Hand-over after the visit to a maker of servo drives and planetary gearboxes for small robots. They buy in their motors today and want to build their own: a 400 W AC servo motor with built-in encoder, 30,000 a year, works cost about 50 euros with leads.

They have presses, light-metal casting, moulding, turning, grinding, coating, winding and electronics lines. Suppliers cover forgings, sections, sintered parts, rubber, sheet work, bearings and cable.

**Must fit their gearbox and drive**
- 60 mm square flange, pilot 50 h7 x 3 mm, four M5 on a 70 mm circle, screwed in from the motor's side.
- Shaft 14 h6, 30 mm long, with a 5 x 5 x 20 key.
- Drive: three phases up to 230 V, 2.6 A continuous, 7.8 A peak. Encoder input: 2,500 lines, index and three commutation signals, RS-422, 5 V.

**Ratings**
- 1.27 N m at 3,000 rpm, 3.82 N m peak, 5,000 rpm at most.
- Continuous in a 40 °C room, bolted to an aluminium plate of 250 x 250 x 6 mm.
- Shaft load 196 N radial, 20 mm from the mounting face, and 68 N axial either way. Bearings to last 20,000 h at rated speed.
- Rotor inertia at most 0.40 x 10^-4 kg m². Cogging below 3 % of rated torque, because the arms creep.

**Room and mass**
- At most 135 mm behind the mounting face and 62 mm square. Only the cable exits may stand out, on one side, within 60 mm of the axis.
- At most 1.5 kg without leads.

**Surroundings and service**
- Dust and oil mist: IP65 except at the shaft, which faces into the gearbox.
- Winding to frame tested at 1.5 kV.
- Two short leads, with plugs that can't be swapped.
- Their repair shop must be able to change the encoder without disturbing the motor's bearings.

---

**What a 60 mm square leaves for torque**

The rating is consistent: 1.27 N m x 314 rad/s = 399 W. Size and inertia are the real limits. At equal magnetic shear, torque goes with rotor diameter squared times length, but inertia goes with the fourth power of diameter. A 38 mm rotor with a stack of about 31 mm would make a short motor, but take the whole rotor past 0.40 x 10^-4 kg m². I take 30.1 mm over the magnets and a 48.7 mm stack. The magnets, 73 g at a radius of 13.5 mm, give 0.13 x 10^-4, the core 0.12, and the whole rotor about 0.35. Rated shear is 1.27 / (2 x 34.6 cm³) = 18 kPa, and three times that at peak.

Twelve slots with eight poles would cog 24 times a turn, in coarse steps. Twelve with ten cog 60 times, and I estimate 1 % of rated torque. Each tooth carries one coil, so the end turns are short. Ten poles mean 417 Hz at 5,000 rpm, so the stator is stacked from thin sheet, 0.35 mm M270-35A. The rotor's core uses the same sheet.

Each tooth takes 51 turns of 0.5 mm wire, needle-wound in place. The needle is 1.2 mm wide, which sets the 1.8 mm slot opening and a 1.6 mm lane between neighbouring coils. After winding, a moulded wedge fills that lane and shuts the slot. Four coils in series give 0.6 N m/A, so rated torque needs about 2.1 A. Near 100 °C the magnets are weaker by 0.11 % x 80 = 9 %, and it takes 2.33 A. The line voltage induced at 5,000 rpm is 0.6 x 524 / √3 = 182 V; with the winding's own drops I expect at most 226 V at rated torque, against the drive's 230 V.

The magnets are N45SH loaves, 7.2 mm wide and 2.95 mm thick, held by their own pull on the flats of a ten-sided core. At 5,000 rpm each pulls outward with 0.0073 x 0.0135 x 524² = 27 N. Ten of them put 43 N of hoop tension into a glass band 0.1 mm thick and 48.7 mm wide, or 9 MPa. A steel sleeve would carry eddy currents. The band runs in a 31.2 mm bore with 0.45 mm to spare. A brass ring at each end of the core gives metal to drill away when balancing.

**Getting 50 watts out**

A phase has 25 m of wire: 2.3 ohms cold and about 3.1 hot. With warm magnets the copper loss is 3 x 2.33² x 3.1 = 50 W, and it must reach the flange through the housing. This is what sets the stack's length. At 40.6 mm, with 2.7 ohms, rated torque would take 2.79 A, more than the drive gives, and lose 3 x 2.79² x 2.7 = 63 W; peak torque would take 8.4 A. The price of the longer stack is voltage: the short one would need 188 V, this one at most 188 x 1.2 = 226 V. A can cast in one with the front shield would save a joint. But its deep bore needs draft that is then cut away, and cast alloy conducts heat about half as well as 6063. So the housing is a sawn length of 6063-T6 extrusion with the screw channels in its profile, bored to 56 mm. That also suits the cost aim, as do die-cast shields and cover: at 30,000 a year the dies cost far less than turning each shield from solid.

The wall is only 2 mm at the middle of each side. The corners are fluted so that the M5 heads and their key pass. The housing is shrunk onto the stack with 0.08 mm of grip. At 100 °C aluminium outgrows steel by 56 x 80 x 11e-6 = 0.05 mm, which leaves 0.03, so a 2 mm spring pin also keys the two. Four M3 x 73 screws from the rear clamp housing and shields, with 5.4 mm of thread in the front shield.

**The shaft and its bearings**

The bearing centres are 74.6 mm apart. With 196 N at 20 mm, the front bearing carries 196 x 100.1 / 74.6 = 263 N and the rear 67 N. The front one locates the shaft and takes the axial load, plus 40 N from the rear bearing's wave washer. A 6002 would last about 25,000 h, with little left over; a 6202 gives about 50,000 h. It sits between a shoulder and a circlip. A 6000 floats at the rear, so the shaft can grow.

The C45 shaft is thinnest near the flange at the 13.6 mm undercut. Bending there is 196 x 19 / 247 = 15 MPa, and peak torque adds 8 MPa of shear. Even trebled for notches, both stay far below the 250 MPa or so that C45 endures in reversed bending.

**Reading 2,500 lines on a shaft that moves**

A magnetic chip at the shaft's end would be cheaper, but its interpolation errors of some tenths of a degree span several counts of 0.036°, and these arms creep. I choose a glass disc. At a track radius of 13.1 mm its lines are 0.033 mm apart, so the fixed mask must stand only 0.08 mm away.

Such a disc can't sit directly on the motor's shaft. A push above 40 N moves that shaft back 0.05 mm to the circlip, and heat moves it by about as much again. So the encoder has its own hub in two 6800 bearings, with a graded shim to set the gap. A spring flexure of 0.3 mm stainless stops the body from turning but lets it follow the shaft.

**Bringing the wires out**

Loose leads laid round the end turns would need hand work on every motor. A ring-shaped board joins the 24 coil ends instead, and its tongue passes through the rear shield into a moulded side cap. Three cores are soldered there; the earth core has slack and its own screw. A cable tie between ribs takes pull on the lead. One rubber moulding seals both the cap and this lead. The encoder lead leaves through an M12 gland; an O-ring seals the cover and flange sealant the body's joints.

**Building and mending it**

The stator is wound, wedged, soldered and impregnated, then shrunk into the housing. The rear bearing is pressed on by its inner ring while the rotor is still loose. The rotor is then pressed into the front bearing with a sleeve behind that inner ring, so no press force crosses a ball. The motor closes standing on its rear shield, with a mandrel in the shaft's centre hole to keep the magnets off the bore. The encoder slides on next. With direct current in the winding, its hub is turned to the magnets and clamped by an M4 screw.

For repair, the gland is slackened, the cover's four screws come out and it is drawn back. The encoder comes away after its plug, the flexure's two M3 screws and the hub screw. The new one needs the same electrical alignment.

**Check against the brief**

- Gearbox fit: pilot, bolt circle, shaft and key are as given. A 26 mm collar round the shaft stands 0.5 mm beyond the pilot's face; whether their gearbox clears it is to be checked.
- Rated torque and 5,000 rpm: within the drive's voltage by calculation, but 226 V leaves only 4 V, so the top speed under load is to be tested; if it falls short, 48 turns a tooth would need 213 V and 2.48 A. The current is about 2.1 A with cold magnets and 2.33 A with warm ones, within the drive's 2.6 A.
- Peak torque at 7.8 A: not shown; warm magnets need 3.82 / (0.6 x 0.91) = 7.0 A, and what tooth saturation adds to that must be worked out.
- Continuous duty at 40 °C: not shown yet; iron loss and friction must be added to the 50 W and the temperatures worked out again, then tested. At 50 W I estimate 114 °C in the winding and 102 °C at the encoder board. A 105 °C socket would have only 3 °C in hand there, so socket and plug are a 125 °C type. A blackened plate should bring the board to about 90 °C. The winding has no temperature sensor, so the drive's overload limit must be set from that test.
- Encoder signals: the disc carries the 2,500 lines, index and commutation tracks; signal quality is to be tested. The RS-422 line drivers aren't in the model yet and must be added to the encoder board.
- Shaft loads: met, with the 0.05 mm shift under a push.
- 20,000 h: met for rolling fatigue, at about 50,000 h; grease life in a hot motor must be worked out from the bearings' temperature, and a high-temperature grease specified if it falls short.
- Inertia: met by calculation, 0.35 x 10^-4 kg m². Cogging: estimated at 1 %, to be tested.
- Length: met, 127.6 mm. Square: met, 60.2 mm over paint and label. Cable exits: met, 52 mm from the axis at the gland, all on one side; the encoder lead, bent at a 17.6 mm radius, reaches 72 mm, so the buyer must be asked whether it may pass 60 mm; if not, it needs an elbow gland.
- Mass: met by calculation, 1.44 kg without leads; that is close to the limit and must be weighed.
- IP65 and the power lead's grip: to be tested. The rubber works near its heat limit; if the gasket passes 100 °C, its NBR must give way to HNBR.
- 1.5 kV: to be tested; paths from wire to iron are laid out at 2.5 mm.
- Leads and plugs: met, one plug with four poles and one with fifteen.
- Encoder change: met; the main bearings stay untouched.
- 50 euros: not costed; parts and labour must be priced before release. The extrusion, castings, direct winding and connection board serve it.

One tooling weakness stays: the rear shield's die shuts off at only 1° across the tongue's notch, and will wear there; it needs more draft or a replaceable insert before the die is cut.

The motor must not be released before it has run hot on a bare plate.

design.py (build123d, millimetres) builds the pieces and their assembly, and ends with product, the parts list, where each made piece names the folder of its shop programs. Its other words: bodies: what moves as one, the first standing still; joins: how the copies of a body hold; joints: a tree, each at 0 in the pose drawn; cables: drawn only; order: each copy with the way it comes from, and how far; show: about six seconds of the product at work; stands: false if it is held, hung or bolted down; mounted: what a wall, door or bench holds; part_of: the larger machine; in_place: wound, tied or threaded where it sits; yearly: how many are made in a year; spec: the ratings, loads, sizes and flows of such a product; drives: what moves each axis; tools: tool points with their payload. Part 1 of 2:

FILE: design.py
"""400 W AC servo motor with a 60 mm flange: 12 slots, 10 poles, optical encoder of 2500 lines.

Each piece is built about the motor's axis, Z, which points to the shaft's tip; X points to the side
of the cable exits and Y to the label. A station is a place on that axis, from the mounting face.
"""

import math

from build123d import *


# The body's outline: a square with a flute at each corner, for the heads of the M5 mounting screws
FRAME = 60
FLUTE_DEPTH = 10.5
FLUTE_R = 6.5
LOBE_R = 2.5
TIE_X, TIE_Y = 26.5, 16.5
TIE_HOLES = [(i * TIE_X, j * TIE_Y) for i, j in ((1, 1), (-1, 1), (-1, -1), (1, -1))]

# Shop sizes
DRAFT, CORE_DRAFT, PLASTIC_DRAFT = 1, 2.5, 1
CAST_STOCK = 0.5
CAST_FILLET, RIB_FILLET = 1, 0.6
LEAD_IN, DIE_R = 0.4, 0.2
SPIGOT_L, SPIGOT_PLAY = 2.5, 0.03
FRONT_GRIP, REAR_GRIP, SEAT_PLAY = 0.005, 0.004, 0.01  # the middle of k5 on both journals; H6 in the front shield
FLOAT_PLAY, COVER_PLAY = 0.02, 0.1  # the rear bearing in its G6 seat, the cover on its pilot
CLEAR = {2: 2.2, 2.5: 2.8, 3: 3.4, 4: 4.5}
PITCH = {2: 0.4, 2.5: 0.45, 3: 0.5, 4: 0.7, 12: 1.5}

# Front shield: 60 mm servo flange, pilot 50 h7, four M5 on a 70 circle
FLANGE_T = 6
FLANGE_CORNER_D, FLANGE_CORNER_R = 79, 3
FRONT_L = 12
NECK_FILLET = 1.5
PILOT_D, PILOT_H = 50, 3
BOLT_CIRCLE, MOUNT_HOLE = 70, 5.5
SPOT_FACE_D = 9  # for the head of an ISO 4762 M5
COLLAR_D, COLLAR_H = 26, 0.5
SHAFT_OPENING = 18
FRONT_BEARING = (15, 35, 11)  # 6202: bore, outside, width
FRONT_RELIEF_D, FRONT_RELIEF_H = 29, 0.7
FRONT_HUB_D, FRONT_HUB_L = 40.6, 15
FRONT_POCKET_D, FRONT_WEB = 52, 2.5
FRONT_RIBS, RIB_T, RIB_END = 6, 2, 9
TIE_TAP_DEPTH, TIE_DRILL_DEPTH = 6.5, 8.5
CLIP_GROOVE_D, CLIP_GROOVE_W = 37, 1.6  # DIN 472 35 x 1.5

# Housing
HOUSING_L = 62.1
HOUSING_BORE, HOUSING_FRONT_BORE = 56, 55
LABEL_L, LABEL_W, LABEL_T, LABEL_R = 35, 25, 0.1, 0.5
LABEL_AT = -43.5

# Stator
SHEET, SHEETS = 0.35, 139  # 116 would take more than the drive's 2.6 A once the magnets are warm
STACK_L = SHEET * SHEETS
STACK_REAR = -71.1
STACK_FRONT = STACK_REAR + STACK_L
STACK_MID = STACK_REAR + STACK_L / 2
SHRINK_GRIP = 0.08
STATOR_BORE = 31.2
TEETH = 12
TOOTH_PITCH = 360 / TEETH
TOOTH_W, TOOTH_TIP, SLOT_FLOOR = 4.2, 16.4, 25.2  # tip: along the tooth, floor: along the slot, from the axis
SLOT_OPENING, SLOT_R = 1.8, 0.4
NEEDLE_LANE = 1.6  # stays free between two coils, for a winding needle 1.2 wide
PIN_AT, PIN_GROOVE_W, PIN_GROOVE_FLOOR = -68.6, 2.2, 27
CREEPAGE = 2.5  # from the 230 V winding to earthed metal
LINER_T, LINER_LIP, LINER_PLAY = 0.2, 1.45, 0.03
LINING = LINER_PLAY + LINER_T
LINER_L = STACK_L + 2 * CREEPAGE
COIL_FROM, COIL_TO, COIL_PLAY = 17.7, 25.1, 0.05
WEDGE_STEM_T, WEDGE_PLAY, WEDGE_NOSE = 1.4, 0.1, 10
SADDLE_W, SADDLE_R, SADDLE_WALL = TOOTH_W - 0.1, 0.6, 1
POST_H, POST_LEAD_IN = 4.4, 1
END_WALL_D, END_WALL_T, END_WALL_H = 53, 0.95, 6.3
END_LUGS, END_LUG_ANGLE, END_LUG_W, END_LUG_H = 3, 60, 3, 1
TAIL_D, TAIL_U, TAIL_V, TAIL_HOLE, TAIL_STUB = 0.57, 22.2, 2.6, 0.9, 1
LINK_BOARD_D, LINK_BOARD_BORE, LINK_BOARD_T, LINK_CORNER_R = 52.6, 35, 1.2, 0.5
LINK_NOTCH_W, LINK_NOTCH_D = 4, 50.6
TONGUE_W, TONGUE_Y, TONGUE_END = 7, 3.5, 39.8  # it reaches through the rear shield into the power cap
LEAD_PADS, LEAD_HOLE = {"U": (38.2, 5.5), "V": (33.7, 5.5), "W": (36, 1.5)}, 1.3

# Rotor: ten poles in twelve slots cog 60 times a turn, by 1 % of the rated torque
POLES = 10
ROTOR_D = 30.1
CORE_SHEETS = SHEETS + 1  # one sheet longer than the magnets, which go in between the balance rings
CORE_REAR = STACK_FRONT - CORE_SHEETS * SHEET
CORE_FLATS, CORE_NIB_D, CORE_BORE, CORE_GRIP = 24.2, 26.4, 16, 0.03
MAGNET_W, MAGNET_PLAY, MAGNET_EDGE = 7.2, 0.1, 0.3
BAND_T = 0.1
RING_D, RING_T = 29.5, 2

# Shaft: 14 h6 x 30, keyway to DIN 6885
SHAFT_D, SHAFT_L, TIP_CHAMFER = 14, 30, 1
KEY_W, KEY_L, KEYWAY_DEPTH, KEY_CHAMFER = 5, 20, 3, 0.3
KEY_ANGLE = -90
TAPE_FROM, TAPE_W, TAPE_T = 15.5, 12, 0.15
TAPE_LAP_FROM, TAPE_LAP_TO, TAPE_END_L = -60, -75, 1.5  # the lap, in degrees from the key, and its loose end
JOURNAL_NOSE = 1
FRONT_SHOULDER_D, REAR_SHOULDER_D = 19, 13
CORE_SEAT_END = STACK_REAR - RING_T - 0.8
UNDERCUT_W, UNDERCUT_DEPTH = 1.5, 0.2
STUB_D, STUB_END, STUB_PLAY = 8, -101.1, 0.01
STUB_TAP_DEPTH, STUB_DRILL_DEPTH, CENTRE_D = 10.5, 13, 4.8

# Rear shield
REAR_AT = -FRONT_L - HOUSING_L
REAR_L = 10
HEAD_SEAT, HEAD_NOTCH, HEAD_NOTCH_R = 5.5, 3.3, 3
REAR_PILOT_D, REAR_PILOT_L = 53, 4
REAR_BACK = REAR_L + REAR_PILOT_L
REAR_BEARING = (10, 26, 8)  # 6000
REAR_BEARING_AT = -76.1
REAR_HUB_D, REAR_HUB_SET_BACK, REAR_OPENING = 30.6, 1, 11
REAR_POCKET_D, REAR_POCKET_L = 54, 5.5
REAR_LEDGE_D, REAR_LEDGE_W, REAR_LEDGE = 46.4, 1.2, 8.5  # 3 behind the coils' tails
WAVE_H, WAVE_PRESS = 1.4, 0.3
REAR_WAVE = (25.6, 21.4, 0.3, WAVE_H)  # outside, bore, thickness, fitted height
REAR_FLOOR = REAR_AT - REAR_BEARING_AT + REAR_BEARING[2] + WAVE_H
BOSS_W = 6.5
EARTH_Y, EARTH_TAP_DEPTH = -4.3, 4.5  # under the power cap
TONGUE_NOTCH_W, TONGUE_NOTCH_L = TONGUE_W + 0.8, 6.5
CAP_PAD_W = 32
ORING_BORE, ORING_CORD = 50, 1.5
ORING_GROOVE_D, ORING_GROOVE_W = 50.6, 2

# Encoder cover
COVER_AT = REAR_AT - REAR_L
COVER_D, COVER_L, COVER_EDGE_R = 57, 43.5, 4
WING_W, WING_T, WING_FILLET = FRAME - 2 * FLUTE_DEPTH, 3.5, 0.8
COVER_WALL, COVER_END_T, COVER_SEAT_L = 2.3, 2.5, 4.5
COVER_X, COVER_Y = 17, 27
COVER_HOLES = [(i * COVER_X, j * COVER_Y) for i, j in ((1, 1), (-1, 1), (-1, -1), (1, -1))]
COVER_TAP_DEPTH, COVER_DRILL_DEPTH = 5.5, 7
GLAND_BACK, GLAND_FACE, GLAND_PAD_W, GLAND_PAD_L, GLAND_CORE_D = 14, 31, 18, 23, 9.8
GLAND_AT = COVER_AT - GLAND_BACK

# Encoder
FLEX_AT = REAR_AT - REAR_BACK
FLEX_T, FLEX_RISE, FLEX_BEND_R, FLEX_LEG = 0.3, 4, 1.2, 17.3
FLEX_RING_D, FLEX_RING_BORE, FLEX_WING_W, FLEX_D = 33, 23, 15, 51.2
FLEX_SCREW_R, FLEX_SLOT_W, FLEX_SLOT_ARC, FLEX_ANGLE = 22.5, 3.3, 16, 45
FLEX_EAR_R, FLEX_PAD_D, FLEX_PAD_H = 14, 5, 0.7
FLEX_ANGLES = (FLEX_ANGLE, FLEX_ANGLE + 180)
EAR_ANGLES = (FLEX_ANGLE + 90, FLEX_ANGLE + 270)
ENCODER_AT = FLEX_AT - FLEX_RISE
ENCODER_D, ENCODER_L = 39, 17.5
ENCODER_BEARING, GLUE_PLAY = (10, 19, 5), 0.03  # 6800
SHIM_T = 1  # between the inner rings; chosen in steps of 0.02, it sets the reading gap
SMALL_WAVE = (18.6, 15.3, 0.25, SHIM_T)  # between the outer rings: outside, bore, thickness, fitted height
ENCODER_LIP_D, ENCODER_LIP_T = 17, 1.5
DISC_ROOM_D, DISC_ROOM_FLOOR = 30, 13
ENCODER_TAP_DEPTH, ENCODER_DRILL_DEPTH = 4.5, 6
BOARD_SCREW_R, BOARD_ANGLES = 16.8, (60, 180, 300)
TRACK_R, TRACK_ANGLE = 13.1, 90
LED_D, LED_RIM_D, LED_RIM_T, LED_L, LED_LENS_D, LED_LENS_H = 4.7, 5.4, 0.4, 6.1, 4, 1.2  # TO-46 with a lens
LED_LEG, LED_LEG_L, LED_PITCH = 0.45, 3, 2.5
LED_HOLE, LED_HOLE_L, LED_POCKET_D, LED_POCKET_L = 4.8, DISC_ROOM_FLOOR + 0.3, 5.5, 7.2
LED_SLOT_W, LED_SLOT_DEPTH = 4, 2
LED_PAD_R, LED_PAD_D, LED_PAD_X = 17.6, 1.8, 1.25
HUB_AT = -89.6
HUB_COLLAR_D, HUB_COLLAR_L, HUB_FLANGE_D, HUB_FLANGE_T = 12.5, 1, 17, 1
HUB_COLLAR = HUB_AT - ENCODER_AT + ENCODER_LIP_T + 2 * ENCODER_BEARING[2] + SHIM_T
HUB_L, HUB_BORE_L = 25, 12.5
HUB_FLATS, HUB_FLATS_L = 8, 3  # behind the board: the hub is turned to the magnets by them, and held while its screw is tightened
DISC_D, DISC_BORE, DISC_T = 29, 10.2, 1  # the bore leaves room to centre the track, under a camera, before the glue is cured
DISC_AT = HUB_AT - HUB_COLLAR - HUB_COLLAR_L - HUB_FLANGE_T
READING_GAP = 0.08  # from disc to mask; the lines are 0.033 apart
MASK_W, MASK_L, MASK_T, MASK_R, MASK_SLOT_W = 6, 8, 0.7, 15.2, 6.1
MASK_AT = DISC_AT - DISC_T - READING_GAP
SENSOR_W, SENSOR_T = 4, 1
BOARD_AT = ENCODER_AT - ENCODER_L
BOARD_T, BOARD_BORE = 1.6, 11
SOCKET_X, SOCKET_L, SOCKET_W, SOCKET_H, SOCKET_WALL = 10.5, 17, 3.2, 4.7, 0.5
SOCKET_CATCH = (1.4, 4.5)
SIGNALS, SIGNAL_PITCH, SIGNAL_PLUG_H, SIGNAL_PLUG_GRIP = 15, 1, 5, 0.02

# Power cap: X points from its rear screws to the shaft's tip, and heights count from the motor's side
CAP_AT = -77.1
CAP_REAR, CAP_FRONT, CAP_W, CAP_H = -6.5, 25.6, 18.8, 12.8
CROWN_FROM, CROWN_TO, CROWN_H, CROWN_RAMP, CROWN_R = 2, 12, 15.6, 2.5, 3
CAP_WALL, CAP_CORNER_R, CAP_EDGE_R, CAP_ROOT_R = 1.6, 2.5, 2, 0.4
CAP_SCREW_X, CAP_SCREW_Y, CAP_EAR_D, CAP_EAR_H = 27, 12.5, 7, 3.8
CAP_HOLES = [(x, side * CAP_SCREW_Y) for x in (0, CAP_SCREW_X) for side in (-1, 1)]
CAP_TAP_DEPTH, CAP_DRILL_DEPTH = 4.4, 5.2
SLEEVE_D, SLEEVE_GRIP, SLEEVE_HEAD_D, SLEEVE_HEAD_T = 4, 0.03, 5.5, 0.6
GASKET_T, GASKET_GAP, GASKET_W = 1.5, 1.2, 1.9
LEAD_H, SNOUT_R, SNOUT_DRAFT, SNOUT_END = 4.4, 4.8, 5, CAP_SCREW_X + CAP_EAR_D / 2
BUSH_FROM, BUSH_SQUEEZE, BUSH_BORE = 24.3, 0.4, 5.6
CABLE_TIE_X, CABLE_TIE_ROOM, RIB_SLOT_W = 21.3, 2.8, 6.2

# Leads and plugs
POWER_LEAD_D, CORE_WIRE_D = 6, 1.7
ENCODER_LEAD_D, SIGNAL_WIRE_D = 5.5, 0.7
POWER_PITCH, ENCODER_PITCH = 4.2, 3
SHELL_W, SHELL_H, SHELL_L, CLAMP_W, CLAMP_H, CLAMP_L = 18, 13, 14, 15, 10, 6
ENCODER_PLUG_L, POWER_PLUG_L, POWER_PLUG_W = 16, 22, 10
ENCODER_PLUG_AT, ENCODER_PLUG_TURN = (-141.5, 77), 85
POWER_PLUG_AT, POWER_PLUG_TURN = (-117, 64), -50

# Standard parts: head diameter, head height, drive
PAN_HEADS = {2: (4, 1.6), 3: (5.6, 2.4)}  # ISO 7045
TIE_SCREW_L = 73
BUTTON_HEAD = (4.7, 1.4, 1.5)  # ISO 7380 M2.5
CAP_HEAD = (7, 4, 3)  # ISO 4762 M4
CLIP_T, CLIP_LUG, CLIP_B, CLIP_HOLE, CLIP_GAP = 1.5, 5.4, 3.4, 2.5, 6.8
LUG_D, LUG_HOLE, LUG_T, LUG_NECK, LUG_BARREL_D, LUG_H = 5.7, 3.2, 0.75, 4.8, 3.3, 5.2
LOCK_D, LOCK_BORE, LOCK_T, LOCK_SPLIT = 6.2, 3.6, 0.8, 0.25  # DIN 127 B M3
PIN_D, PIN_L, PIN_WALL, PIN_SLOT = 2, 4, 0.4, 0.3  # ISO 8752
GLAND_D, GLAND_THREAD_L, GLAND_RING, GLAND_AF, GLAND_H = 12, 8, 1, 15, 21
GLAND_HEX, GLAND_NECK_D, GLAND_SEAL_D, GLAND_BORE = 5, 12.4, 9.8, 7.8
TIE_W, TIE_T, TIE_HEAD = 2.5, 1, (3.6, 4.7, 4.7)

UP = (Align.CENTER, Align.CENTER, Align.MIN)
DOWN = (Align.CENTER, Align.CENTER, Align.MAX)


def tan(degrees):
    return math.tan(math.radians(degrees))


def polar(r, degrees):
    return r * math.cos(math.radians(degrees)), r * math.sin(math.radians(degrees))


def on_tooth(u, v, degrees):
    """The point u along and v across the tooth that stands at that angle."""
    (a, b), (c, d) = polar(u, degrees), polar(v, degrees + 90)
    return a + c, b + d


def half_section(*points):
    """A section of (radius, z) points, to be revolved about Z."""
    with BuildSketch(Plane.XZ) as section:
        Polygon(*points, align=None)
    return section.sketch


def blind_hole(d, depth, drilled, drill_d):
    """A tapped hole from z = 0 downward, with the tap drill's run-on and its 140 degree point."""
    with BuildPart() as hole:
        revolve(half_section((0, 0), (d / 2, 0), (d / 2, -depth), (drill_d / 2, -depth), (drill_d / 2, -drilled), (0, -drilled - drill_d / 2 * tan(20))), Axis.Z)
    return hole.part


def tapped(d, depth, drilled):
    return blind_hole(d, depth, drilled, d - PITCH[d])


def edges_at(part, z):
    return part.edges().filter_by(lambda e: abs(e.bounding_box().min.Z - z) < 1e-4 and abs(e.bounding_box().max.Z - z) < 1e-4)


def fluted_outline(side=FRAME):
    with BuildSketch() as outline:
        Rectangle(side, side)
        with GridLocations(FRAME, FRAME, 2, 2):
            RectangleRounded(2 * FLUTE_DEPTH, 2 * FLUTE_DEPTH, FLUTE_R, mode=Mode.SUBTRACT)
        fillet(outline.vertices().filter_by(lambda v: max(abs(v.X), abs(v.Y)) > side / 2 - 1e-4), LOBE_R)
    return outline.sketch


def ring_pocket(inner_d, outer_d, top, floor):
    """A cored ring of those sizes at its mouth, with draft and a rounded floor."""
    lean = abs(top - floor) * tan(CORE_DRAFT)
    with BuildPart() as pocket:
        revolve(half_section((inner_d / 2, top), (outer_d / 2, top), (outer_d / 2 - lean, floor), (inner_d / 2 + lean, floor)), Axis.Z)
        fillet(edges_at(pocket, floor), CAST_FILLET)
    return pocket.part


# ---------------------------------------------------------------- shields, housing and cover


def front_shield_casting():
    """The die casting, parted at the mounting face, with its machining stock."""
    joint, spigot_end = -FRONT_L - CAST_STOCK, -FRONT_L - SPIGOT_L
    pilot_r, spigot_r, seat_r = PILOT_D / 2 + CAST_STOCK, HOUSING_FRONT_BORE / 2 + CAST_STOCK, FRONT_BEARING[1] / 2
    face = PILOT_H + COLLAR_H + CAST_STOCK / 2
    parting = Plane.XY.offset(CAST_STOCK)
    with BuildPart() as ribs:
        with BuildSketch(Plane.XY.offset(-1)):
            with PolarLocations((FRONT_HUB_D + FRONT_POCKET_D) / 4, FRONT_RIBS, 30):
                Rectangle((FRONT_POCKET_D - FRONT_HUB_D) / 2 + 4, RIB_T + 0.5)
        extrude(amount=1 - RIB_END, taper=CORE_DRAFT)
        fillet(edges_at(ribs, -RIB_END).filter_by(lambda e: e.length > 2 * RIB_T), RIB_FILLET)
    with BuildPart() as pocket:
        add(ring_pocket(FRONT_HUB_D, FRONT_POCKET_D, -FRONT_HUB_L, -FRONT_WEB))
        add(ribs.part, mode=Mode.SUBTRACT)
        fillet(pocket.edges(Select.NEW), RIB_FILLET)
    with BuildPart() as casting:
        with BuildSketch(parting):
            Rectangle(2 * FRAME, 2 * FRAME)
        extrude(amount=-FLANGE_T - CAST_STOCK)
        extrude(parting * fluted_outline(FRAME + 0.1), amount=joint - CAST_STOCK, taper=DRAFT)
        fillet(casting.faces().filter_by(Plane.XY).sort_by(Axis.Z)[1].inner_wires()[0].edges(), NECK_FILLET)
        with BuildSketch(parting) as flange:
            Rectangle(FRAME, FRAME)
            Circle(FLANGE_CORNER_D / 2, mode=Mode.INTERSECT)
            fillet(flange.vertices(), FLANGE_CORNER_R)
        extrude(amount=-FRONT_HUB_L, taper=DRAFT, mode=Mode.INTERSECT)
        revolve(half_section((0, face), (pilot_r - 0.2, face), (pilot_r, CAST_STOCK), (pilot_r, joint), (spigot_r, joint), (spigot_r - 0.1, spigot_end), (0, spigot_end)), Axis.Z)
        add(pocket.part, mode=Mode.SUBTRACT)
        with Locations((0, 0, spigot_end)):
            Cone(FRONT_HUB_D / 2, FRONT_HUB_D / 2 + (FRONT_HUB_L + spigot_end) * tan(CORE_DRAFT), FRONT_HUB_L + spigot_end, align=DOWN)
        opening_r = SHAFT_OPENING / 2 - CAST_STOCK
        revolve(half_section((0, face), (opening_r - 0.2, face), (opening_r, -0.3), (seat_r - 1.4, -0.3), (seat_r - 0.8, -0.9), (seat_r - 0.25, -FRONT_HUB_L), (0, -FRONT_HUB_L)), Axis.Z, mode=Mode.SUBTRACT)
    return casting.part


def make_front_shield():
    _, outside, width = FRONT_BEARING
    seat_r, spigot_r, far = (outside + SEAT_PLAY) / 2, (HOUSING_FRONT_BORE - SPIGOT_PLAY) / 2, FRAME
    top, spigot_end, clip = PILOT_H + COLLAR_H, -FRONT_L - SPIGOT_L, -width - CLIP_GROOVE_W + 0.05
    with BuildPart() as shield:
        add(front_shield_casting())
        # mounting face, pilot and collar
        revolve(half_section((0, top), (COLLAR_D / 2 - COLLAR_H, top), (COLLAR_D / 2, PILOT_H), (PILOT_D / 2 - LEAD_IN, PILOT_H), (PILOT_D / 2, PILOT_H - LEAD_IN), (PILOT_D / 2, 0), (far, 0), (far, top + 1), (0, top + 1)), Axis.Z, mode=Mode.SUBTRACT)
        # joint face and spigot
        revolve(half_section((far, -FRONT_L), (spigot_r, -FRONT_L), (spigot_r, spigot_end + LEAD_IN), (spigot_r - LEAD_IN, spigot_end), (far, spigot_end)), Axis.Z, mode=Mode.SUBTRACT)
        # bearing seat, with its relief and circlip groove
        revolve(half_section((0, top), (SHAFT_OPENING / 2, top), (SHAFT_OPENING / 2, FRONT_RELIEF_H), (FRONT_RELIEF_D / 2, FRONT_RELIEF_H), (FRONT_RELIEF_D / 2, 0), (seat_r, 0),
                             (seat_r, clip + CLIP_GROOVE_W), (CLIP_GROOVE_D / 2, clip + CLIP_GROOVE_W), (CLIP_GROOVE_D / 2, clip), (seat_r, clip),
                             (seat_r, LEAD_IN - FRONT_HUB_L), (seat_r + LEAD_IN, -FRONT_HUB_L), (0, -FRONT_HUB_L)), Axis.Z, mode=Mode.SUBTRACT)
        with PolarLocations(BOLT_CIRCLE / 2, 4, 45):
            Hole(MOUNT_HOLE / 2, FLANGE_T + NECK_FILLET)
            with Locations((0, 0, -FLANGE_T)):
                Cylinder(SPOT_FACE_D / 2, NECK_FILLET, align=DOWN, mode=Mode.SUBTRACT)
        with Locations(*[Location((x, y, -FRONT_L), (180, 0, 0)) for x, y in TIE_HOLES]):
            add(tapped(3, TIE_TAP_DEPTH, TIE_DRILL_DEPTH), mode=Mode.SUBTRACT)
    return shield.part


def make_housing():
    """A length of extrusion; its front end lies at z = 0."""
    front_r, r, shoulder = HOUSING_FRONT_BORE / 2, HOUSING_BORE / 2, STACK_FRONT + FRONT_L
    with BuildPart() as housing:
        extrude(fluted_outline(), amount=-HOUSING_L)
        revolve(half_section((0, 0), (front_r + LEAD_IN, 0), (front_r, -LEAD_IN), (front_r, shoulder), (r, shoulder), (r, LEAD_IN - HOUSING_L), (r + LEAD_IN, -HOUSING_L), (0, -HOUSING_L)), Axis.Z, mode=Mode.SUBTRACT)
        with Locations(*TIE_HOLES):
            Hole(CLEAR[3] / 2)
        with Locations(Location((FRAME / 2, 0, PIN_AT + FRONT_L), (0, 90, 0))):
            Hole(PIN_D / 2, PIN_L)  # under the power cap
        with Locations(*[Location((FRAME / 2, side * CAP_SCREW_Y, CAP_AT + CAP_SCREW_X + FRONT_L), (0, 90, 0)) for side in (-1, 1)]):
            Hole(2.5 / 2, FRAME / 8)  # M2.5 for the power cap
    return housing.part


def rear_shield_casting():
    """The die casting, parted at the joint face (z = 0), with its machining stock."""
    back, pilot_end = -REAR_L - CAST_STOCK, -REAR_BACK - CAST_STOCK
    spigot_r, pilot_r, seat_r = HOUSING_BORE / 2 + CAST_STOCK, REAR_PILOT_D / 2 + CAST_STOCK, REAR_BEARING[1] / 2
    parting = Plane.XY.offset(CAST_STOCK)
    hub_r, hub_lean = REAR_HUB_D / 2, (REAR_FLOOR - REAR_HUB_SET_BACK) * tan(CORE_DRAFT)
    mouth_r = REAR_POCKET_D / 2
    with BuildPart() as room:
        with BuildSketch(Plane.XZ) as section:
            Polygon((0, SPIGOT_L), (mouth_r, SPIGOT_L), (mouth_r - (SPIGOT_L + REAR_POCKET_L) * tan(CORE_DRAFT), -REAR_POCKET_L), (REAR_LEDGE_D / 2 + REAR_LEDGE_W, -REAR_LEDGE), (REAR_LEDGE_D / 2, -REAR_LEDGE),
                    (REAR_LEDGE_D / 2 - (REAR_FLOOR - REAR_LEDGE) * tan(CORE_DRAFT), -REAR_FLOOR), (hub_r + hub_lean, -REAR_FLOOR), (hub_r, -REAR_HUB_SET_BACK),
                    (seat_r - 0.3, -REAR_HUB_SET_BACK), (seat_r - 0.7, 1 - REAR_FLOOR), (seat_r - 1.2, CAST_STOCK - REAR_FLOOR), (REAR_OPENING / 2 - 0.4, CAST_STOCK - REAR_FLOOR),
                    (REAR_OPENING / 2 - 0.6, pilot_end), (0, pilot_end), align=None)
            fillet(section.vertices().filter_by(lambda v: abs(v.Y + REAR_FLOOR) < 1e-4 or v.X > REAR_LEDGE_D / 2 + 1 and v.Y < 0), CAST_FILLET)
        revolve(axis=Axis.Z)
        # bosses for the flexure's screws
        with BuildSketch(Plane.XY.offset(-REAR_FLOOR - 0.5)):
            with PolarLocations(FLEX_SCREW_R + 1.5, 2, FLEX_ANGLE):
                SlotOverall(BOSS_W + 3, BOSS_W)
        extrude(amount=REAR_FLOOR + 0.5 - REAR_LEDGE, taper=CORE_DRAFT, mode=Mode.SUBTRACT)
        fillet(room.edges(Select.NEW).filter_by(lambda e: e.center().Z < RIB_FILLET - REAR_FLOOR), RIB_FILLET)
        # the way out for the connection board's tongue
        with BuildSketch(Plane.YZ.offset(REAR_LEDGE_D / 2)) as notch:
            with Locations((TONGUE_Y, 0)):
                Polygon((-TONGUE_NOTCH_W / 2, -TONGUE_NOTCH_L), (TONGUE_NOTCH_W / 2, -TONGUE_NOTCH_L), (TONGUE_NOTCH_W / 2 + 0.4, SPIGOT_L), (-TONGUE_NOTCH_W / 2 - 0.4, SPIGOT_L), align=None)
            fillet(notch.vertices().group_by(Axis.Y)[0], CAST_FILLET)
        extrude(amount=FRAME / 4)
    with BuildPart() as casting:
        extrude(parting * fluted_outline(), amount=back - CAST_STOCK, taper=DRAFT)
        with BuildSketch(parting):  # stock for the power cap's seat
            with Locations((FRAME / 2 + CAST_STOCK, 0)):
                Rectangle(2, CAP_PAD_W, align=(Align.MAX, Align.CENTER))
        extrude(amount=back - CAST_STOCK, taper=DRAFT)
        # notches for the heads of the tie screws
        reach = FRAME / 2 - TIE_X + HEAD_NOTCH
        with BuildSketch(Plane.XY.offset(-HEAD_SEAT)):
            with GridLocations(2 * (TIE_X - HEAD_NOTCH + reach), 2 * (TIE_Y - HEAD_NOTCH + reach), 2, 2):
                RectangleRounded(2 * reach, 2 * reach, HEAD_NOTCH_R)
        extrude(amount=back + HEAD_SEAT, taper=-CORE_DRAFT, mode=Mode.SUBTRACT)
        revolve(half_section((0, SPIGOT_L), (spigot_r - 0.1, SPIGOT_L), (spigot_r, CAST_STOCK), (0, CAST_STOCK)), Axis.Z)
        revolve(half_section((0, back), (pilot_r, back), (pilot_r - 0.2, pilot_end), (0, pilot_end)), Axis.Z)
        add(room.part, mode=Mode.SUBTRACT)
    return casting.part


def make_rear_shield():
    spigot_r, pilot_r, far = (HOUSING_BORE - SPIGOT_PLAY) / 2, (REAR_PILOT_D - COVER_PLAY) / 2, FRAME
    seat_r, groove = (REAR_BEARING[1] + FLOAT_PLAY) / 2, -REAR_L - (REAR_PILOT_L - ORING_GROOVE_W) / 2
    with BuildPart() as shield:
        add(rear_shield_casting())
        # joint face and spigot
        revolve(half_section((far, 0), (spigot_r, 0), (spigot_r, SPIGOT_L - LEAD_IN), (spigot_r - LEAD_IN, SPIGOT_L), (far, SPIGOT_L)), Axis.Z, mode=Mode.SUBTRACT)
        # the cover's face and pilot, with the O-ring's groove, and the encoder's face
        revolve(half_section((far, -REAR_L), (pilot_r, -REAR_L), (pilot_r, groove), (ORING_GROOVE_D / 2, groove), (ORING_GROOVE_D / 2, groove - ORING_GROOVE_W), (pilot_r, groove - ORING_GROOVE_W),
                             (pilot_r, LEAD_IN - REAR_BACK), (pilot_r - LEAD_IN, -REAR_BACK), (0, -REAR_BACK), (0, -REAR_BACK - 1), (far, -REAR_BACK - 1)), Axis.Z, mode=Mode.SUBTRACT)
        # bearing seat
        revolve(half_section((0, -REAR_HUB_SET_BACK), (seat_r + LEAD_IN, -REAR_HUB_SET_BACK), (seat_r, -REAR_HUB_SET_BACK - LEAD_IN), (seat_r, -REAR_FLOOR), (REAR_OPENING / 2, -REAR_FLOOR), (REAR_OPENING / 2, -REAR_BACK), (0, -REAR_BACK)), Axis.Z, mode=Mode.SUBTRACT)
        with Locations((FRAME / 2, 0)):
            Box(2, FRAME, FRAME, align=(Align.MIN, Align.CENTER, Align.CENTER), mode=Mode.SUBTRACT)
        with Locations(*TIE_HOLES):
            Hole(CLEAR[3] / 2, HEAD_SEAT)
        with Locations(*[(*polar(FLEX_SCREW_R, a), -REAR_BACK) for a in FLEX_ANGLES]):
            Hole(3 / 2, REAR_BACK - REAR_LEDGE + CAST_FILLET)  # M3
        with Locations(Location((FRAME / 2, EARTH_Y, CAP_AT - REAR_AT), (0, 90, 0))):
            Hole(3 / 2, EARTH_TAP_DEPTH)  # M3 for the earth screw
        with Locations(*[Location((x, y, -REAR_L), (180, 0, 0)) for x, y in COVER_HOLES]):
            add(tapped(2.5, COVER_TAP_DEPTH, COVER_DRILL_DEPTH), mode=Mode.SUBTRACT)
        with Locations(*[Location((FRAME / 2, side * CAP_SCREW_Y, CAP_AT - REAR_AT), (0, 90, 0)) for side in (-1, 1)]):
            add(tapped(2.5, CAP_TAP_DEPTH, CAP_DRILL_DEPTH), mode=Mode.SUBTRACT)
    return shield.part


def cover_room():
    r, depth = COVER_D / 2 - COVER_WALL, COVER_L + CAST_STOCK - COVER_END_T
    with BuildPart() as room:
        with Locations((0, 0, CAST_STOCK)):
            Cone(r - depth * tan(1.5 * DRAFT), r, depth, align=DOWN)
        fillet(edges_at(room, COVER_END_T - COVER_L), COVER_EDGE_R - COVER_END_T)
    return room.part


def gland_core():
    with BuildPart() as pin:
        Cone(GLAND_CORE_D / 2 - GLAND_CORE_D * tan(3 * DRAFT), GLAND_CORE_D / 2, GLAND_CORE_D, align=DOWN)
    return pin.part


def cover_casting():
    """The die casting, parted at the rim (z = 0), with its machining stock."""
    parting, depth = Plane.XY.offset(CAST_STOCK), COVER_L + CAST_STOCK
    r, root_r = COVER_D / 2, COVER_D / 2 - (WING_T + CAST_STOCK) * tan(DRAFT)
    with BuildPart() as wings:
        with BuildSketch(Plane.XZ) as section:
            Polygon((0, CAST_STOCK), (FRAME, CAST_STOCK), (FRAME, -WING_T), (root_r - 0.05, -WING_T), (root_r - 0.2, -2 * WING_T), (0, -2 * WING_T), align=None)
            fillet(section.vertices().sort_by_distance((root_r, -WING_T))[0], WING_FILLET)
        revolve(axis=Axis.Z)
        with BuildSketch(parting):
            RectangleRounded(WING_W, FRAME, LOBE_R)
        extrude(amount=-3 * WING_T, taper=DRAFT, mode=Mode.INTERSECT)
    with BuildPart() as pad:  # for the cable gland
        with BuildSketch(parting):
            with Locations((GLAND_FACE + CAST_STOCK + 0.3, 0)):
                RectangleRounded(GLAND_FACE / 2, GLAND_PAD_W + 1, 1.5, align=(Align.MAX, Align.CENTER))
        extrude(amount=-GLAND_PAD_L - CAST_STOCK, taper=DRAFT)
        fillet(edges_at(pad, -GLAND_PAD_L), CAST_FILLET)
    with BuildPart() as casting:
        with Locations(parting):
            Cone(r - depth * tan(DRAFT), r, depth, align=DOWN)
        fillet(edges_at(casting, -COVER_L), COVER_EDGE_R)
        add(pad.part)
        fillet(casting.edges(Select.NEW).filter_by(lambda e: e.center().Z < 0), RIB_FILLET)
        add(wings.part)
        add(cover_room(), mode=Mode.SUBTRACT)
        with Locations(Location((GLAND_FACE + 1, 0, -GLAND_BACK), (0, 90, 0))):
            add(gland_core(), mode=Mode.SUBTRACT)
    return casting.part


def make_encoder_cover():
    seat_r = REAR_PILOT_D / 2
    with BuildPart() as cover:
        add(cover_casting())
        # rim, and the seat that the O-ring seals in
        revolve(half_section((0, 1), (FRAME, 1), (FRAME, 0), (seat_r + LEAD_IN, 0), (seat_r, -2 * LEAD_IN), (seat_r, -COVER_SEAT_L), (seat_r - 1, -COVER_SEAT_L - 1), (0, -COVER_SEAT_L - 1)), Axis.Z, mode=Mode.SUBTRACT)
        with Locations(*COVER_HOLES):
            Hole(CLEAR[2.5] / 2, WING_T + WING_FILLET)
        with Locations(Location((GLAND_FACE, 0, -GLAND_BACK), (0, 90, 0))):
            Box(FRAME, FRAME, 1, align=UP, mode=Mode.SUBTRACT)
            Hole(GLAND_D / 2, GLAND_FACE / 2)  # M12 x 1.5
    return cover.part


def make_label():
    with BuildPart() as label:
        with BuildSketch():
            RectangleRounded(LABEL_L, LABEL_W, LABEL_R)
        extrude(amount=LABEL_T)
    return label.part


# ---------------------------------------------------------------- stator


def slot_outline(inset=0.0):
    """The corners of the slot that lies on +X, from one tooth's shoulder round to the other's."""
    half, flank = TOOTH_PITCH / 2, TOOTH_W / 2 + inset
    c, s = polar(1, half)
    corners = [on_tooth(u, -flank, half) for u in (TOOTH_TIP + inset, (SLOT_FLOOR - inset - flank * s) / c)]
    return [*corners, *[(x, -y) for x, y in corners[::-1]]]


def slot_mouth():
    """Where a tooth's shoulder meets the slot's opening."""
    c, s = polar(1, TOOTH_PITCH / 2)
    return (TOOTH_TIP - SLOT_OPENING / 2 * s) / c, SLOT_OPENING / 2


def make_stator_lamination():
    x, y = slot_mouth()
    with BuildSketch() as slot:
        Polygon(*[(STATOR_BORE / 2 - 1, y), (x, y), *slot_outline(), (x, -y), (STATOR_BORE / 2 - 1, -y)][::-1], align=None)
        fillet(slot.vertices().filter_by(lambda v: abs(v.Y) > SLOT_OPENING), SLOT_R)
    with BuildPart() as lamination:
        with BuildSketch():
            Circle((HOUSING_BORE + SHRINK_GRIP) / 2)
            Circle(STATOR_BORE / 2, mode=Mode.SUBTRACT)
            with PolarLocations(0, TEETH, TOOTH_PITCH / 2):
                add(slot.sketch, mode=Mode.SUBTRACT)
            with Locations((PIN_GROOVE_FLOOR, 0)):  # for the pin that keys the stack to the housing
                RectangleRounded(PIN_GROOVE_W, PIN_GROOVE_W, DIE_R, align=(Align.MIN, Align.CENTER), mode=Mode.SUBTRACT)
        extrude(amount=SHEET)
    return lamination.part


def liner_outline(inset):
    x, y = on_tooth(TOOTH_TIP + inset, -TOOTH_W / 2 - LINER_LIP, TOOTH_PITCH / 2)
    return [(x, y), *slot_outline(inset), (x, -y)]


def make_slot_liner():
    with BuildPart() as liner:
        with BuildSketch():
            with BuildLine():
                outer = FilletPolyline(*liner_outline(LINER_PLAY), radius=SLOT_R)
                inner = FilletPolyline(*liner_outline(LINING), radius=SLOT_R - LINER_T)
                Line(outer @ 0, inner @ 0)
                Line(outer @ 1, inner @ 1)
            make_face()
        extrude(amount=LINER_L / 2, both=True)
    return liner.part


def wedge_foot():
    """The lower and the upper corner of the wedge's foot, beside the tooth at the slot's +Y side."""
    return [on_tooth(u, -TOOTH_W / 2 - LINING - WEDGE_PLAY, TOOTH_PITCH / 2) for u in (TOOTH_TIP + LINING, COIL_FROM - WEDGE_PLAY)]


def make_slot_wedge():
    """Slid in after winding: its foot lies on the liner's lips and shuts the slot, and its stem parts the two coils."""
    low, high = wedge_foot()
    slope, top = tan(TOOTH_PITCH / 2), SLOT_FLOOR - LINING - WEDGE_PLAY
    root = high[0] + (high[1] - WEDGE_STEM_T / 2) * slope
    half = [low, high, (root, WEDGE_STEM_T / 2), (top, WEDGE_STEM_T / 2 - (top - root) * tan(PLASTIC_DRAFT))]
    with BuildPart() as wedge:
        with BuildSketch() as section:
            Polygon((low[0] + low[1] * slope, 0), *[(x, -y) for x, y in half], *half[::-1], align=None)
            fillet(section.vertices().filter_by(lambda v: v.X < high[0] - WEDGE_PLAY or abs(v.X - root) < 1e-4), DIE_R)
        extrude(amount=LINER_L / 2, both=True)
        with BuildSketch(Plane.XZ):  # the stem's ends slope, to lead it in between the coils
            with Locations((root, LINER_L / 2)):
                Polygon((0, 0), (top, -top * tan(WEDGE_NOSE)), (top, 0), align=None)
            mirror(about=Plane.XZ)
        extrude(amount=TOOTH_W, both=True, mode=Mode.SUBTRACT)
    return wedge.part


def make_end_insulator():
    """Lies on the stack at z = 0, a saddle on each tooth between the ends of two liners.

    Its wall and posts keep the end turns in, the posts' slopes lead the rotor in, and its lugs clock the connection board.
    """
    r, bore_r, top = END_WALL_D / 2, STATOR_BORE / 2, END_WALL_H + END_LUG_H
    wall_lean = top * tan(PLASTIC_DRAFT / 2)
    with BuildPart() as saddle:
        with BuildSketch():
            with Locations((COIL_FROM - SADDLE_WALL, 0)):
                Rectangle(r - END_WALL_T / 2 - COIL_FROM + SADDLE_WALL, SADDLE_W, align=(Align.MIN, Align.CENTER))
        extrude(amount=CREEPAGE, taper=PLASTIC_DRAFT / 2)
        fillet(edges_at(saddle, CREEPAGE).filter_by(Axis.X), SADDLE_R)
        with BuildSketch():
            with Locations((bore_r, 0)):
                Rectangle(COIL_FROM - bore_r, SADDLE_W, align=(Align.MIN, Align.CENTER))
        extrude(amount=POST_H, taper=PLASTIC_DRAFT / 2)
        chamfer(edges_at(saddle, POST_H).sort_by(Axis.X)[0], POST_LEAD_IN)
        with BuildSketch():  # cored from below
            with Locations((COIL_FROM, 0)):
                RectangleRounded(r - END_WALL_T - SADDLE_WALL / 2 - COIL_FROM, SADDLE_W - 2 * SADDLE_WALL, SADDLE_R, align=(Align.MIN, Align.CENTER))
        extrude(amount=CREEPAGE - SADDLE_WALL, taper=PLASTIC_DRAFT, mode=Mode.SUBTRACT)
    with BuildPart() as insulator:
        revolve(half_section((r - END_WALL_T, 0), (r, 0), (r - wall_lean, top), (r - END_WALL_T + wall_lean, top)), Axis.Z)
        with BuildSketch(Plane.XY.offset(END_WALL_H)):
            Circle(r + 1)
            with PolarLocations(r, END_LUGS, END_LUG_ANGLE):
                Rectangle(4 * END_WALL_T, END_LUG_W, mode=Mode.SUBTRACT)
        extrude(amount=END_LUG_H, mode=Mode.SUBTRACT)
        with PolarLocations(0, TEETH):
            add(saddle.part)
    return insulator.part


TAIL_END = STACK_L / 2 + END_WALL_H + LINK_BOARD_T + TAIL_STUB


def make_coil():
    """51 turns of 0.5 mm wire round the tooth on +X, about the middle of the stack; both ends rise to the connection board.

    A side has 17.7 mm2 between liner, wedge and the needle's lane, and the enamelled wire fills 72 % of that, laid in layers.
    """
    window_w, floor = TOOTH_W + 2 * LINING, SLOT_FLOOR - LINING - COIL_PLAY
    c, s = polar(1, TOOTH_PITCH / 2)
    crest = floor * c + NEEDLE_LANE / 2 * s
    with BuildPart() as coil:
        for u in (COIL_FROM, crest, COIL_TO):
            build = min((u * s - NEEDLE_LANE / 2) / c, (floor - u * c) / s) - window_w / 2
            with BuildSketch(Plane.YZ.offset(u)):
                RectangleRounded(window_w + 2 * build, LINER_L + 2 * build, build)
        loft(ruled=True)
        Box(HOUSING_BORE, window_w, LINER_L, mode=Mode.SUBTRACT)
        with Locations(*[(TAIL_U, side * TAIL_V, -TAIL_END) for side in (-1, 1)]):
            Cylinder(TAIL_D / 2, TAIL_END - LINER_L / 2 - 1, align=UP)
    return coil.part


def tail_holes():
    """Start and end of each coil, as the connection board sees them: its Z points to the rear."""
    return [[(x, -y) for x, y in (on_tooth(TAIL_U, side * TAIL_V, k * TOOTH_PITCH) for side in (-1, 1))] for k in range(TEETH)]


def make_connection_board():
    with BuildPart() as board:
        with BuildSketch() as outline:
            Circle(LINK_BOARD_D / 2)
            with Locations((0, -TONGUE_Y)):
                Rectangle(TONGUE_END, TONGUE_W, align=(Align.MIN, Align.CENTER))
            fillet(outline.vertices().filter_by(lambda v: v.X > 0), LINK_CORNER_R)
            Circle(LINK_BOARD_BORE / 2, mode=Mode.SUBTRACT)
            with PolarLocations(LINK_NOTCH_D / 2 + LINK_NOTCH_W / 2, END_LUGS, END_LUG_ANGLE):
                RectangleRounded(LINK_NOTCH_W, LINK_NOTCH_W, LINK_CORNER_R, mode=Mode.SUBTRACT)
            with Locations(*[hole for coil in tail_holes() for hole in coil]):
                Circle(TAIL_HOLE / 2, mode=Mode.SUBTRACT)
            with Locations(*[(x, -y) for x, y in LEAD_PADS.values()]):
                Circle(LEAD_HOLE / 2, mode=Mode.SUBTRACT)
        extrude(amount=LINK_BOARD_T)
    return board.part


# ---------------------------------------------------------------- rotor


def shaft_steps():
    """(diameter, from, to) of each step, from the tip to the encoder's end."""
    front, rear = FRONT_BEARING, REAR_BEARING
    ends = [SHAFT_L, JOURNAL_NOSE, -front[2], STACK_FRONT + RING_T, CORE_SEAT_END, REAR_BEARING_AT, HUB_AT, STUB_END]
    sizes = [SHAFT_D, front[0] + FRONT_GRIP, FRONT_SHOULDER_D, CORE_BORE + CORE_GRIP, REAR_SHOULDER_D, rear[0] + REAR_GRIP, STUB_D - STUB_PLAY]
    return list(zip(sizes, ends, ends[1:]))


def make_shaft():
    """At z = 0 it passes the mounting face; the keyway lies on +X. The core's seat is knurled."""
    output, front, collar, core, shoulder, rear, stub = shaft_steps()
    with BuildPart() as shaft:
        for d, top, bottom in shaft_steps():
            with Locations((0, 0, top)):
                Cylinder(d / 2, top - bottom, align=DOWN)
        # lead-ins
        for (d, _, _), z, size in ((output, output[1], TIP_CHAMFER), (front, front[1], LEAD_IN), (core, core[2], LEAD_IN), (rear, rear[2], LEAD_IN / 2), (stub, stub[2], LEAD_IN)):
            chamfer(edges_at(shaft, z).filter_by(lambda e: abs(e.radius - d / 2) < 1e-4), size)
        # undercuts at the shoulders
        for d, z in ((output[0], output[2]), (front[0], front[2]), (rear[0], rear[1] - UNDERCUT_W), (stub[0], stub[1] - UNDERCUT_W)):
            revolve(half_section((d / 2 - UNDERCUT_DEPTH, z), (d / 2, z), (d / 2, z + UNDERCUT_W), (d / 2 - UNDERCUT_DEPTH, z + UNDERCUT_W)), Axis.Z, mode=Mode.SUBTRACT)
        with BuildSketch(Plane.YZ.offset(SHAFT_D / 2 - KEYWAY_DEPTH)):
            with Locations((0, SHAFT_L)):
                SlotCenterToCenter(2 * KEY_L, KEY_W, rotation=90)
        extrude(amount=KEY_W, mode=Mode.SUBTRACT)
        with Locations(Location((0, 0, STUB_END), (180, 0, 0))):  # M4 for the encoder, countersunk for the centre
            add(tapped(4, STUB_TAP_DEPTH, STUB_DRILL_DEPTH), mode=Mode.SUBTRACT)
            Cone(0, CENTRE_D / 2, CENTRE_D / 2 / tan(30), align=DOWN, mode=Mode.SUBTRACT)
    return shaft.part


def make_rotor_lamination():
    """A decagon with a nib between each two magnets."""
    with BuildPart() as lamination:
        with BuildSketch() as outline:
            Circle(CORE_NIB_D / 2)
            with PolarLocations(CORE_FLATS / 2 + MAGNET_W / 2, POLES):
                Rectangle(MAGNET_W, MAGNET_W + MAGNET_PLAY, mode=Mode.SUBTRACT)
            fillet(outline.vertices().filter_by(lambda v: abs(v.Y) > 1e-4), DIE_R)
            Circle(CORE_BORE / 2, mode=Mode.SUBTRACT)
        extrude(amount=SHEET)
    return lamination.part


def make_magnet():
    """The loaf on +X."""
    with BuildPart() as magnet:
        with BuildSketch() as loaf:
            Circle(ROTOR_D / 2)
            with Locations((CORE_FLATS / 2, 0)):
                Rectangle(MAGNET_W, MAGNET_W, align=(Align.MIN, Align.CENTER), mode=Mode.INTERSECT)
            fillet(loaf.vertices(), MAGNET_EDGE)
        extrude(amount=STACK_L / 2, both=True)
    return magnet.part


def plain_ring(d, bore, length):
    with BuildPart() as ring:
        with BuildSketch():
            Circle(d / 2)
            Circle(bore / 2, mode=Mode.SUBTRACT)
        extrude(amount=length)
    return ring.part


def make_magnet_band():
    return plain_ring(ROTOR_D + 2 * BAND_T, ROTOR_D, STACK_L)


def make_balance_ring():
    with BuildPart() as ring:
        add(plain_ring(RING_D, CORE_BORE, RING_T))
        chamfer(edges_at(ring, RING_T).sort_by(SortBy.RADIUS)[0], LEAD_IN)
    return ring.part


def make_key():
    """DIN 6885 B; it lies along X on z = 0."""
    with BuildPart() as key:
        Box(KEY_L, KEY_W, KEY_W, align=UP)
        chamfer(key.edges(), KEY_CHAMFER)
    return key.part

def make_key_tape():
    """Drawn taut round the shaft and the key; its end laps over, and stands a little off."""
    def hull(grow):
        r, crown, half = SHAFT_D / 2 + grow, SHAFT_D / 2 - KEYWAY_DEPTH + KEY_W + grow, KEY_W / 2 + grow / 2
        touch = math.degrees(math.atan2(half, crown) + math.acos(r / math.hypot(half, crown)))
        with BuildSketch() as outline:
            with BuildLine():
                Polyline(polar(r, -touch), (crown, -half), (crown, half), polar(r, touch))
                ThreePointArc(polar(r, touch), (-r, 0), polar(r, -touch))
            make_face()
        return outline.sketch

    with BuildPart() as tape:
        extrude(hull(TAPE_T), amount=TAPE_W)
        extrude(hull(0), amount=TAPE_W, mode=Mode.SUBTRACT)
        lap_r = SHAFT_D / 2 + 1.4 * TAPE_T
        with BuildSketch():
            with BuildLine():
                lap = CenterArc((0, 0), lap_r, TAPE_LAP_FROM, TAPE_LAP_TO - TAPE_LAP_FROM)
                PolarLine(lap @ 1, TAPE_END_L, direction=lap % 1)
            trace(line_width=TAPE_T)
        extrude(amount=TAPE_W)
    return tape.part


# ---------------------------------------------------------------- encoder


def make_encoder_body():
    """The flexure stands on two pads at z = 0, so that its ring can give both ways."""
    edge = FLEX_PAD_H + LEAD_IN
    r, seat_r = ENCODER_D / 2, (ENCODER_BEARING[1] + GLUE_PLAY) / 2
    with BuildPart() as body:
        revolve(half_section((ENCODER_LIP_D / 2, 0), (r - edge, 0), (r, -edge), (r, LEAD_IN - ENCODER_L), (r - LEAD_IN, -ENCODER_L), (DISC_ROOM_D / 2, -ENCODER_L), (DISC_ROOM_D / 2, -DISC_ROOM_FLOOR),
                             (seat_r + LEAD_IN, -DISC_ROOM_FLOOR), (seat_r, LEAD_IN - DISC_ROOM_FLOOR), (seat_r, -ENCODER_LIP_T), (ENCODER_LIP_D / 2, -ENCODER_LIP_T)), Axis.Z)
        with BuildSketch():
            Circle(r)
            with PolarLocations(FLEX_EAR_R, 2, EAR_ANGLES[0]):
                Circle(FLEX_PAD_D / 2, mode=Mode.SUBTRACT)
        extrude(amount=-FLEX_PAD_H, mode=Mode.SUBTRACT)
        with PolarLocations(TRACK_R, 1, TRACK_ANGLE):  # the diode's seat, and a slot for its wires
            CounterBoreHole(LED_HOLE / 2, LED_POCKET_D / 2, LED_POCKET_L, LED_HOLE_L)
            Box(r, LED_SLOT_W, LED_SLOT_DEPTH, align=(Align.MIN, Align.CENTER, Align.MAX), mode=Mode.SUBTRACT)
            with Locations((0, 0, MASK_AT - ENCODER_AT)):  # the ledge that holds the mask square, at the reading gap
                Box(r, MASK_SLOT_W, ENCODER_L, align=(Align.MIN, Align.CENTER, Align.MAX), mode=Mode.SUBTRACT)
        with Locations(*[polar(FLEX_EAR_R, a) for a in EAR_ANGLES], *[Location((*polar(BOARD_SCREW_R, a), -ENCODER_L), (180, 0, 0)) for a in BOARD_ANGLES]):
            add(tapped(2, ENCODER_TAP_DEPTH, ENCODER_DRILL_DEPTH), mode=Mode.SUBTRACT)
    return body.part


def make_encoder_hub():
    """Its front end, at z = 0, is clamped against the shaft's shoulder."""
    r, bore_r, edge = (ENCODER_BEARING[0] - GLUE_PLAY) / 2, STUB_D / 2, LEAD_IN / 2
    flange = HUB_COLLAR + HUB_COLLAR_L
    with BuildPart() as hub:
        revolve(half_section((bore_r + edge, 0), (r - edge, 0), (r, -edge), (r, -HUB_COLLAR), (HUB_COLLAR_D / 2, -HUB_COLLAR), (HUB_COLLAR_D / 2, -flange), (HUB_FLANGE_D / 2, -flange), (HUB_FLANGE_D / 2, -flange - HUB_FLANGE_T),
                             (r, -flange - HUB_FLANGE_T), (r, edge - HUB_L), (r - edge, -HUB_L), (CLEAR[4] / 2, -HUB_L), (CLEAR[4] / 2, -HUB_BORE_L), (bore_r, -HUB_BORE_L), (bore_r, -edge)), Axis.Z)
        with Locations((0, 0, -HUB_L)):
            with PolarLocations(HUB_FLATS / 2, 2):
                Box(r, 2 * r, HUB_FLATS_L, align=(Align.MIN, Align.CENTER, Align.MIN), mode=Mode.SUBTRACT)
    return hub.part


def make_code_disc():
    return plain_ring(DISC_D, DISC_BORE, DISC_T)


def make_slit_mask():
    with BuildPart() as mask:
        Box(MASK_W, MASK_L, MASK_T, align=UP)
    return mask.part


def make_photo_sensor():
    with BuildPart() as sensor:
        Box(SENSOR_W, SENSOR_W, SENSOR_T, align=UP)
    return sensor.part


def make_emitter():
    """A point source behind a collimating lens, in a TO-46 can; the back of its rim lies at z = 0."""
    lens_r = ((LED_LENS_D / 2) ** 2 + LED_LENS_H**2) / (2 * LED_LENS_H)
    with BuildPart() as diode:
        Cylinder(LED_D / 2, LED_L - LED_LENS_H, align=UP)
        with Locations((0, 0, LED_L - lens_r)):
            Sphere(lens_r)
        Cylinder(LED_RIM_D / 2, LED_RIM_T, align=UP)
        with GridLocations(LED_PITCH, 0, 2, 1):
            Cylinder(LED_LEG / 2, LED_LEG_L, align=DOWN)
    return diode.part


def make_encoder_board():
    """Its Z points to the rear."""
    with BuildPart() as board:
        with BuildSketch():
            Circle(ENCODER_D / 2)
            Circle(BOARD_BORE / 2, mode=Mode.SUBTRACT)
            with Locations(*[polar(BOARD_SCREW_R, -a) for a in BOARD_ANGLES]):
                Circle(CLEAR[2] / 2, mode=Mode.SUBTRACT)
        extrude(amount=BOARD_T)
    return board.part


def make_signal_socket():
    """Latching, 15 poles at 1 mm pitch, upright."""
    with BuildPart() as socket:
        Box(SOCKET_W, SOCKET_L, SOCKET_H, align=UP)
        with Locations((SOCKET_W / 2, 0)):
            Box(*SOCKET_CATCH, SOCKET_H, align=(Align.MIN, Align.CENTER, Align.MIN))
        with Locations((0, 0, 1)):
            Box(SOCKET_W - 2 * SOCKET_WALL, SOCKET_L - 2 * SOCKET_WALL, SOCKET_H, align=UP, mode=Mode.SUBTRACT)
    return socket.part


def make_signal_plug():
    with BuildPart() as plug:
        Box(SOCKET_W - 2 * SOCKET_WALL + SIGNAL_PLUG_GRIP, SOCKET_L - 2 * SOCKET_WALL, SIGNAL_PLUG_H, align=UP)
        with Locations((0, 0, SIGNAL_PLUG_H)):
            Box(SOCKET_W, SOCKET_L, 1, align=DOWN)
    return plug.part


def make_flexure():
    """The ring lies on the encoder's pads at z = 0; the two wings step forward to the rear shield."""
    mid_r, low, high = FLEX_BEND_R + FLEX_T / 2, FLEX_T / 2, FLEX_RISE - FLEX_T / 2
    with BuildPart() as flexure:
        with BuildSketch(Plane.XZ):
            with BuildLine():
                FilletPolyline((-FLEX_D, high), (-FLEX_LEG, high), (-FLEX_LEG, low), (FLEX_LEG, low), (FLEX_LEG, high), (FLEX_D, high), radius=mid_r)
            trace(line_width=FLEX_T)
        extrude(amount=FLEX_WING_W / 2, both=True)
        with BuildSketch():
            Circle(FLEX_RING_D / 2)
            Rectangle(2 * (FLEX_LEG - mid_r), FLEX_RING_D, mode=Mode.INTERSECT)
        extrude(amount=FLEX_T)
        with BuildSketch() as plan:
            Circle(FLEX_D / 2)
            Circle(FLEX_RING_BORE / 2, mode=Mode.SUBTRACT)
            with PolarLocations(FLEX_EAR_R, 2, 90):
                Circle(CLEAR[2] / 2, mode=Mode.SUBTRACT)
            for way in (0, 180):
                SlotArc(Edge.make_circle(FLEX_SCREW_R, start_angle=-FLEX_SLOT_ARC / 2, end_angle=FLEX_SLOT_ARC / 2), FLEX_SLOT_W, rotation=way, mode=Mode.SUBTRACT)
        extrude(amount=FLEX_RISE, mode=Mode.INTERSECT)
    return flexure.part


# ---------------------------------------------------------------- cable exits and plugs


def cap_outline(inset):
    with BuildSketch() as outline:
        with Locations(((CAP_FRONT + CAP_REAR) / 2, 0)):
            RectangleRounded(CAP_FRONT - CAP_REAR - 2 * inset, CAP_W - 2 * inset, max(CAP_CORNER_R - inset, 1))
    return outline.sketch


def cap_ears():
    with BuildSketch() as ears:
        with Locations((0, 0), (CAP_SCREW_X, 0)):
            SlotCenterToCenter(2 * CAP_SCREW_Y, CAP_EAR_D, rotation=90)
    return ears.sketch


def cap_hood(inset):
    """The hood, or with an inset the room in it; the crown stands over the earth core's loop."""
    low, high, shift = CAP_H - inset, CROWN_H - inset, inset / 2
    with BuildPart() as hood:
        extrude(Plane.XY.offset(GASKET_GAP) * cap_outline(inset), amount=CROWN_H, taper=PLASTIC_DRAFT)
        with BuildSketch(Plane.XZ) as side:
            Polygon((CAP_REAR - 1, 0), (CAP_FRONT + 1, 0), (CAP_FRONT + 1, low), (CROWN_TO + CROWN_RAMP - shift, low), (CROWN_TO - shift, high),
                    (CROWN_FROM + shift, high), (CROWN_FROM - CROWN_RAMP + shift, low), (CAP_REAR - 1, low), align=None)
            fillet(side.vertices().filter_by(lambda v: CAP_REAR < v.X < CAP_FRONT), CROWN_R)
        extrude(amount=CAP_W, both=True, mode=Mode.INTERSECT)
        fillet(hood.edges().filter_by(lambda e: e.center().Z > low - 0.1 and (abs(e.center().Y) > 1 or not 0 < e.center().X < CABLE_TIE_X)), CAP_EDGE_R - inset)
    return hood.part


def snout(r, start, end):
    """An arch over the power lead, whose flanks lean so that the cap wedges down on the bush."""
    y, z = polar(r, SNOUT_DRAFT)
    foot = y + (LEAD_H + z) * tan(SNOUT_DRAFT)
    with BuildPart() as arch:
        with BuildSketch(Plane.YZ.offset(start)):
            with BuildLine():
                Polyline((y, LEAD_H + z), (foot, 0), (-foot, 0), (-y, LEAD_H + z))
                ThreePointArc((-y, LEAD_H + z), (0, LEAD_H + r), (y, LEAD_H + z))
            make_face()
        extrude(amount=end - start)
    return arch.part
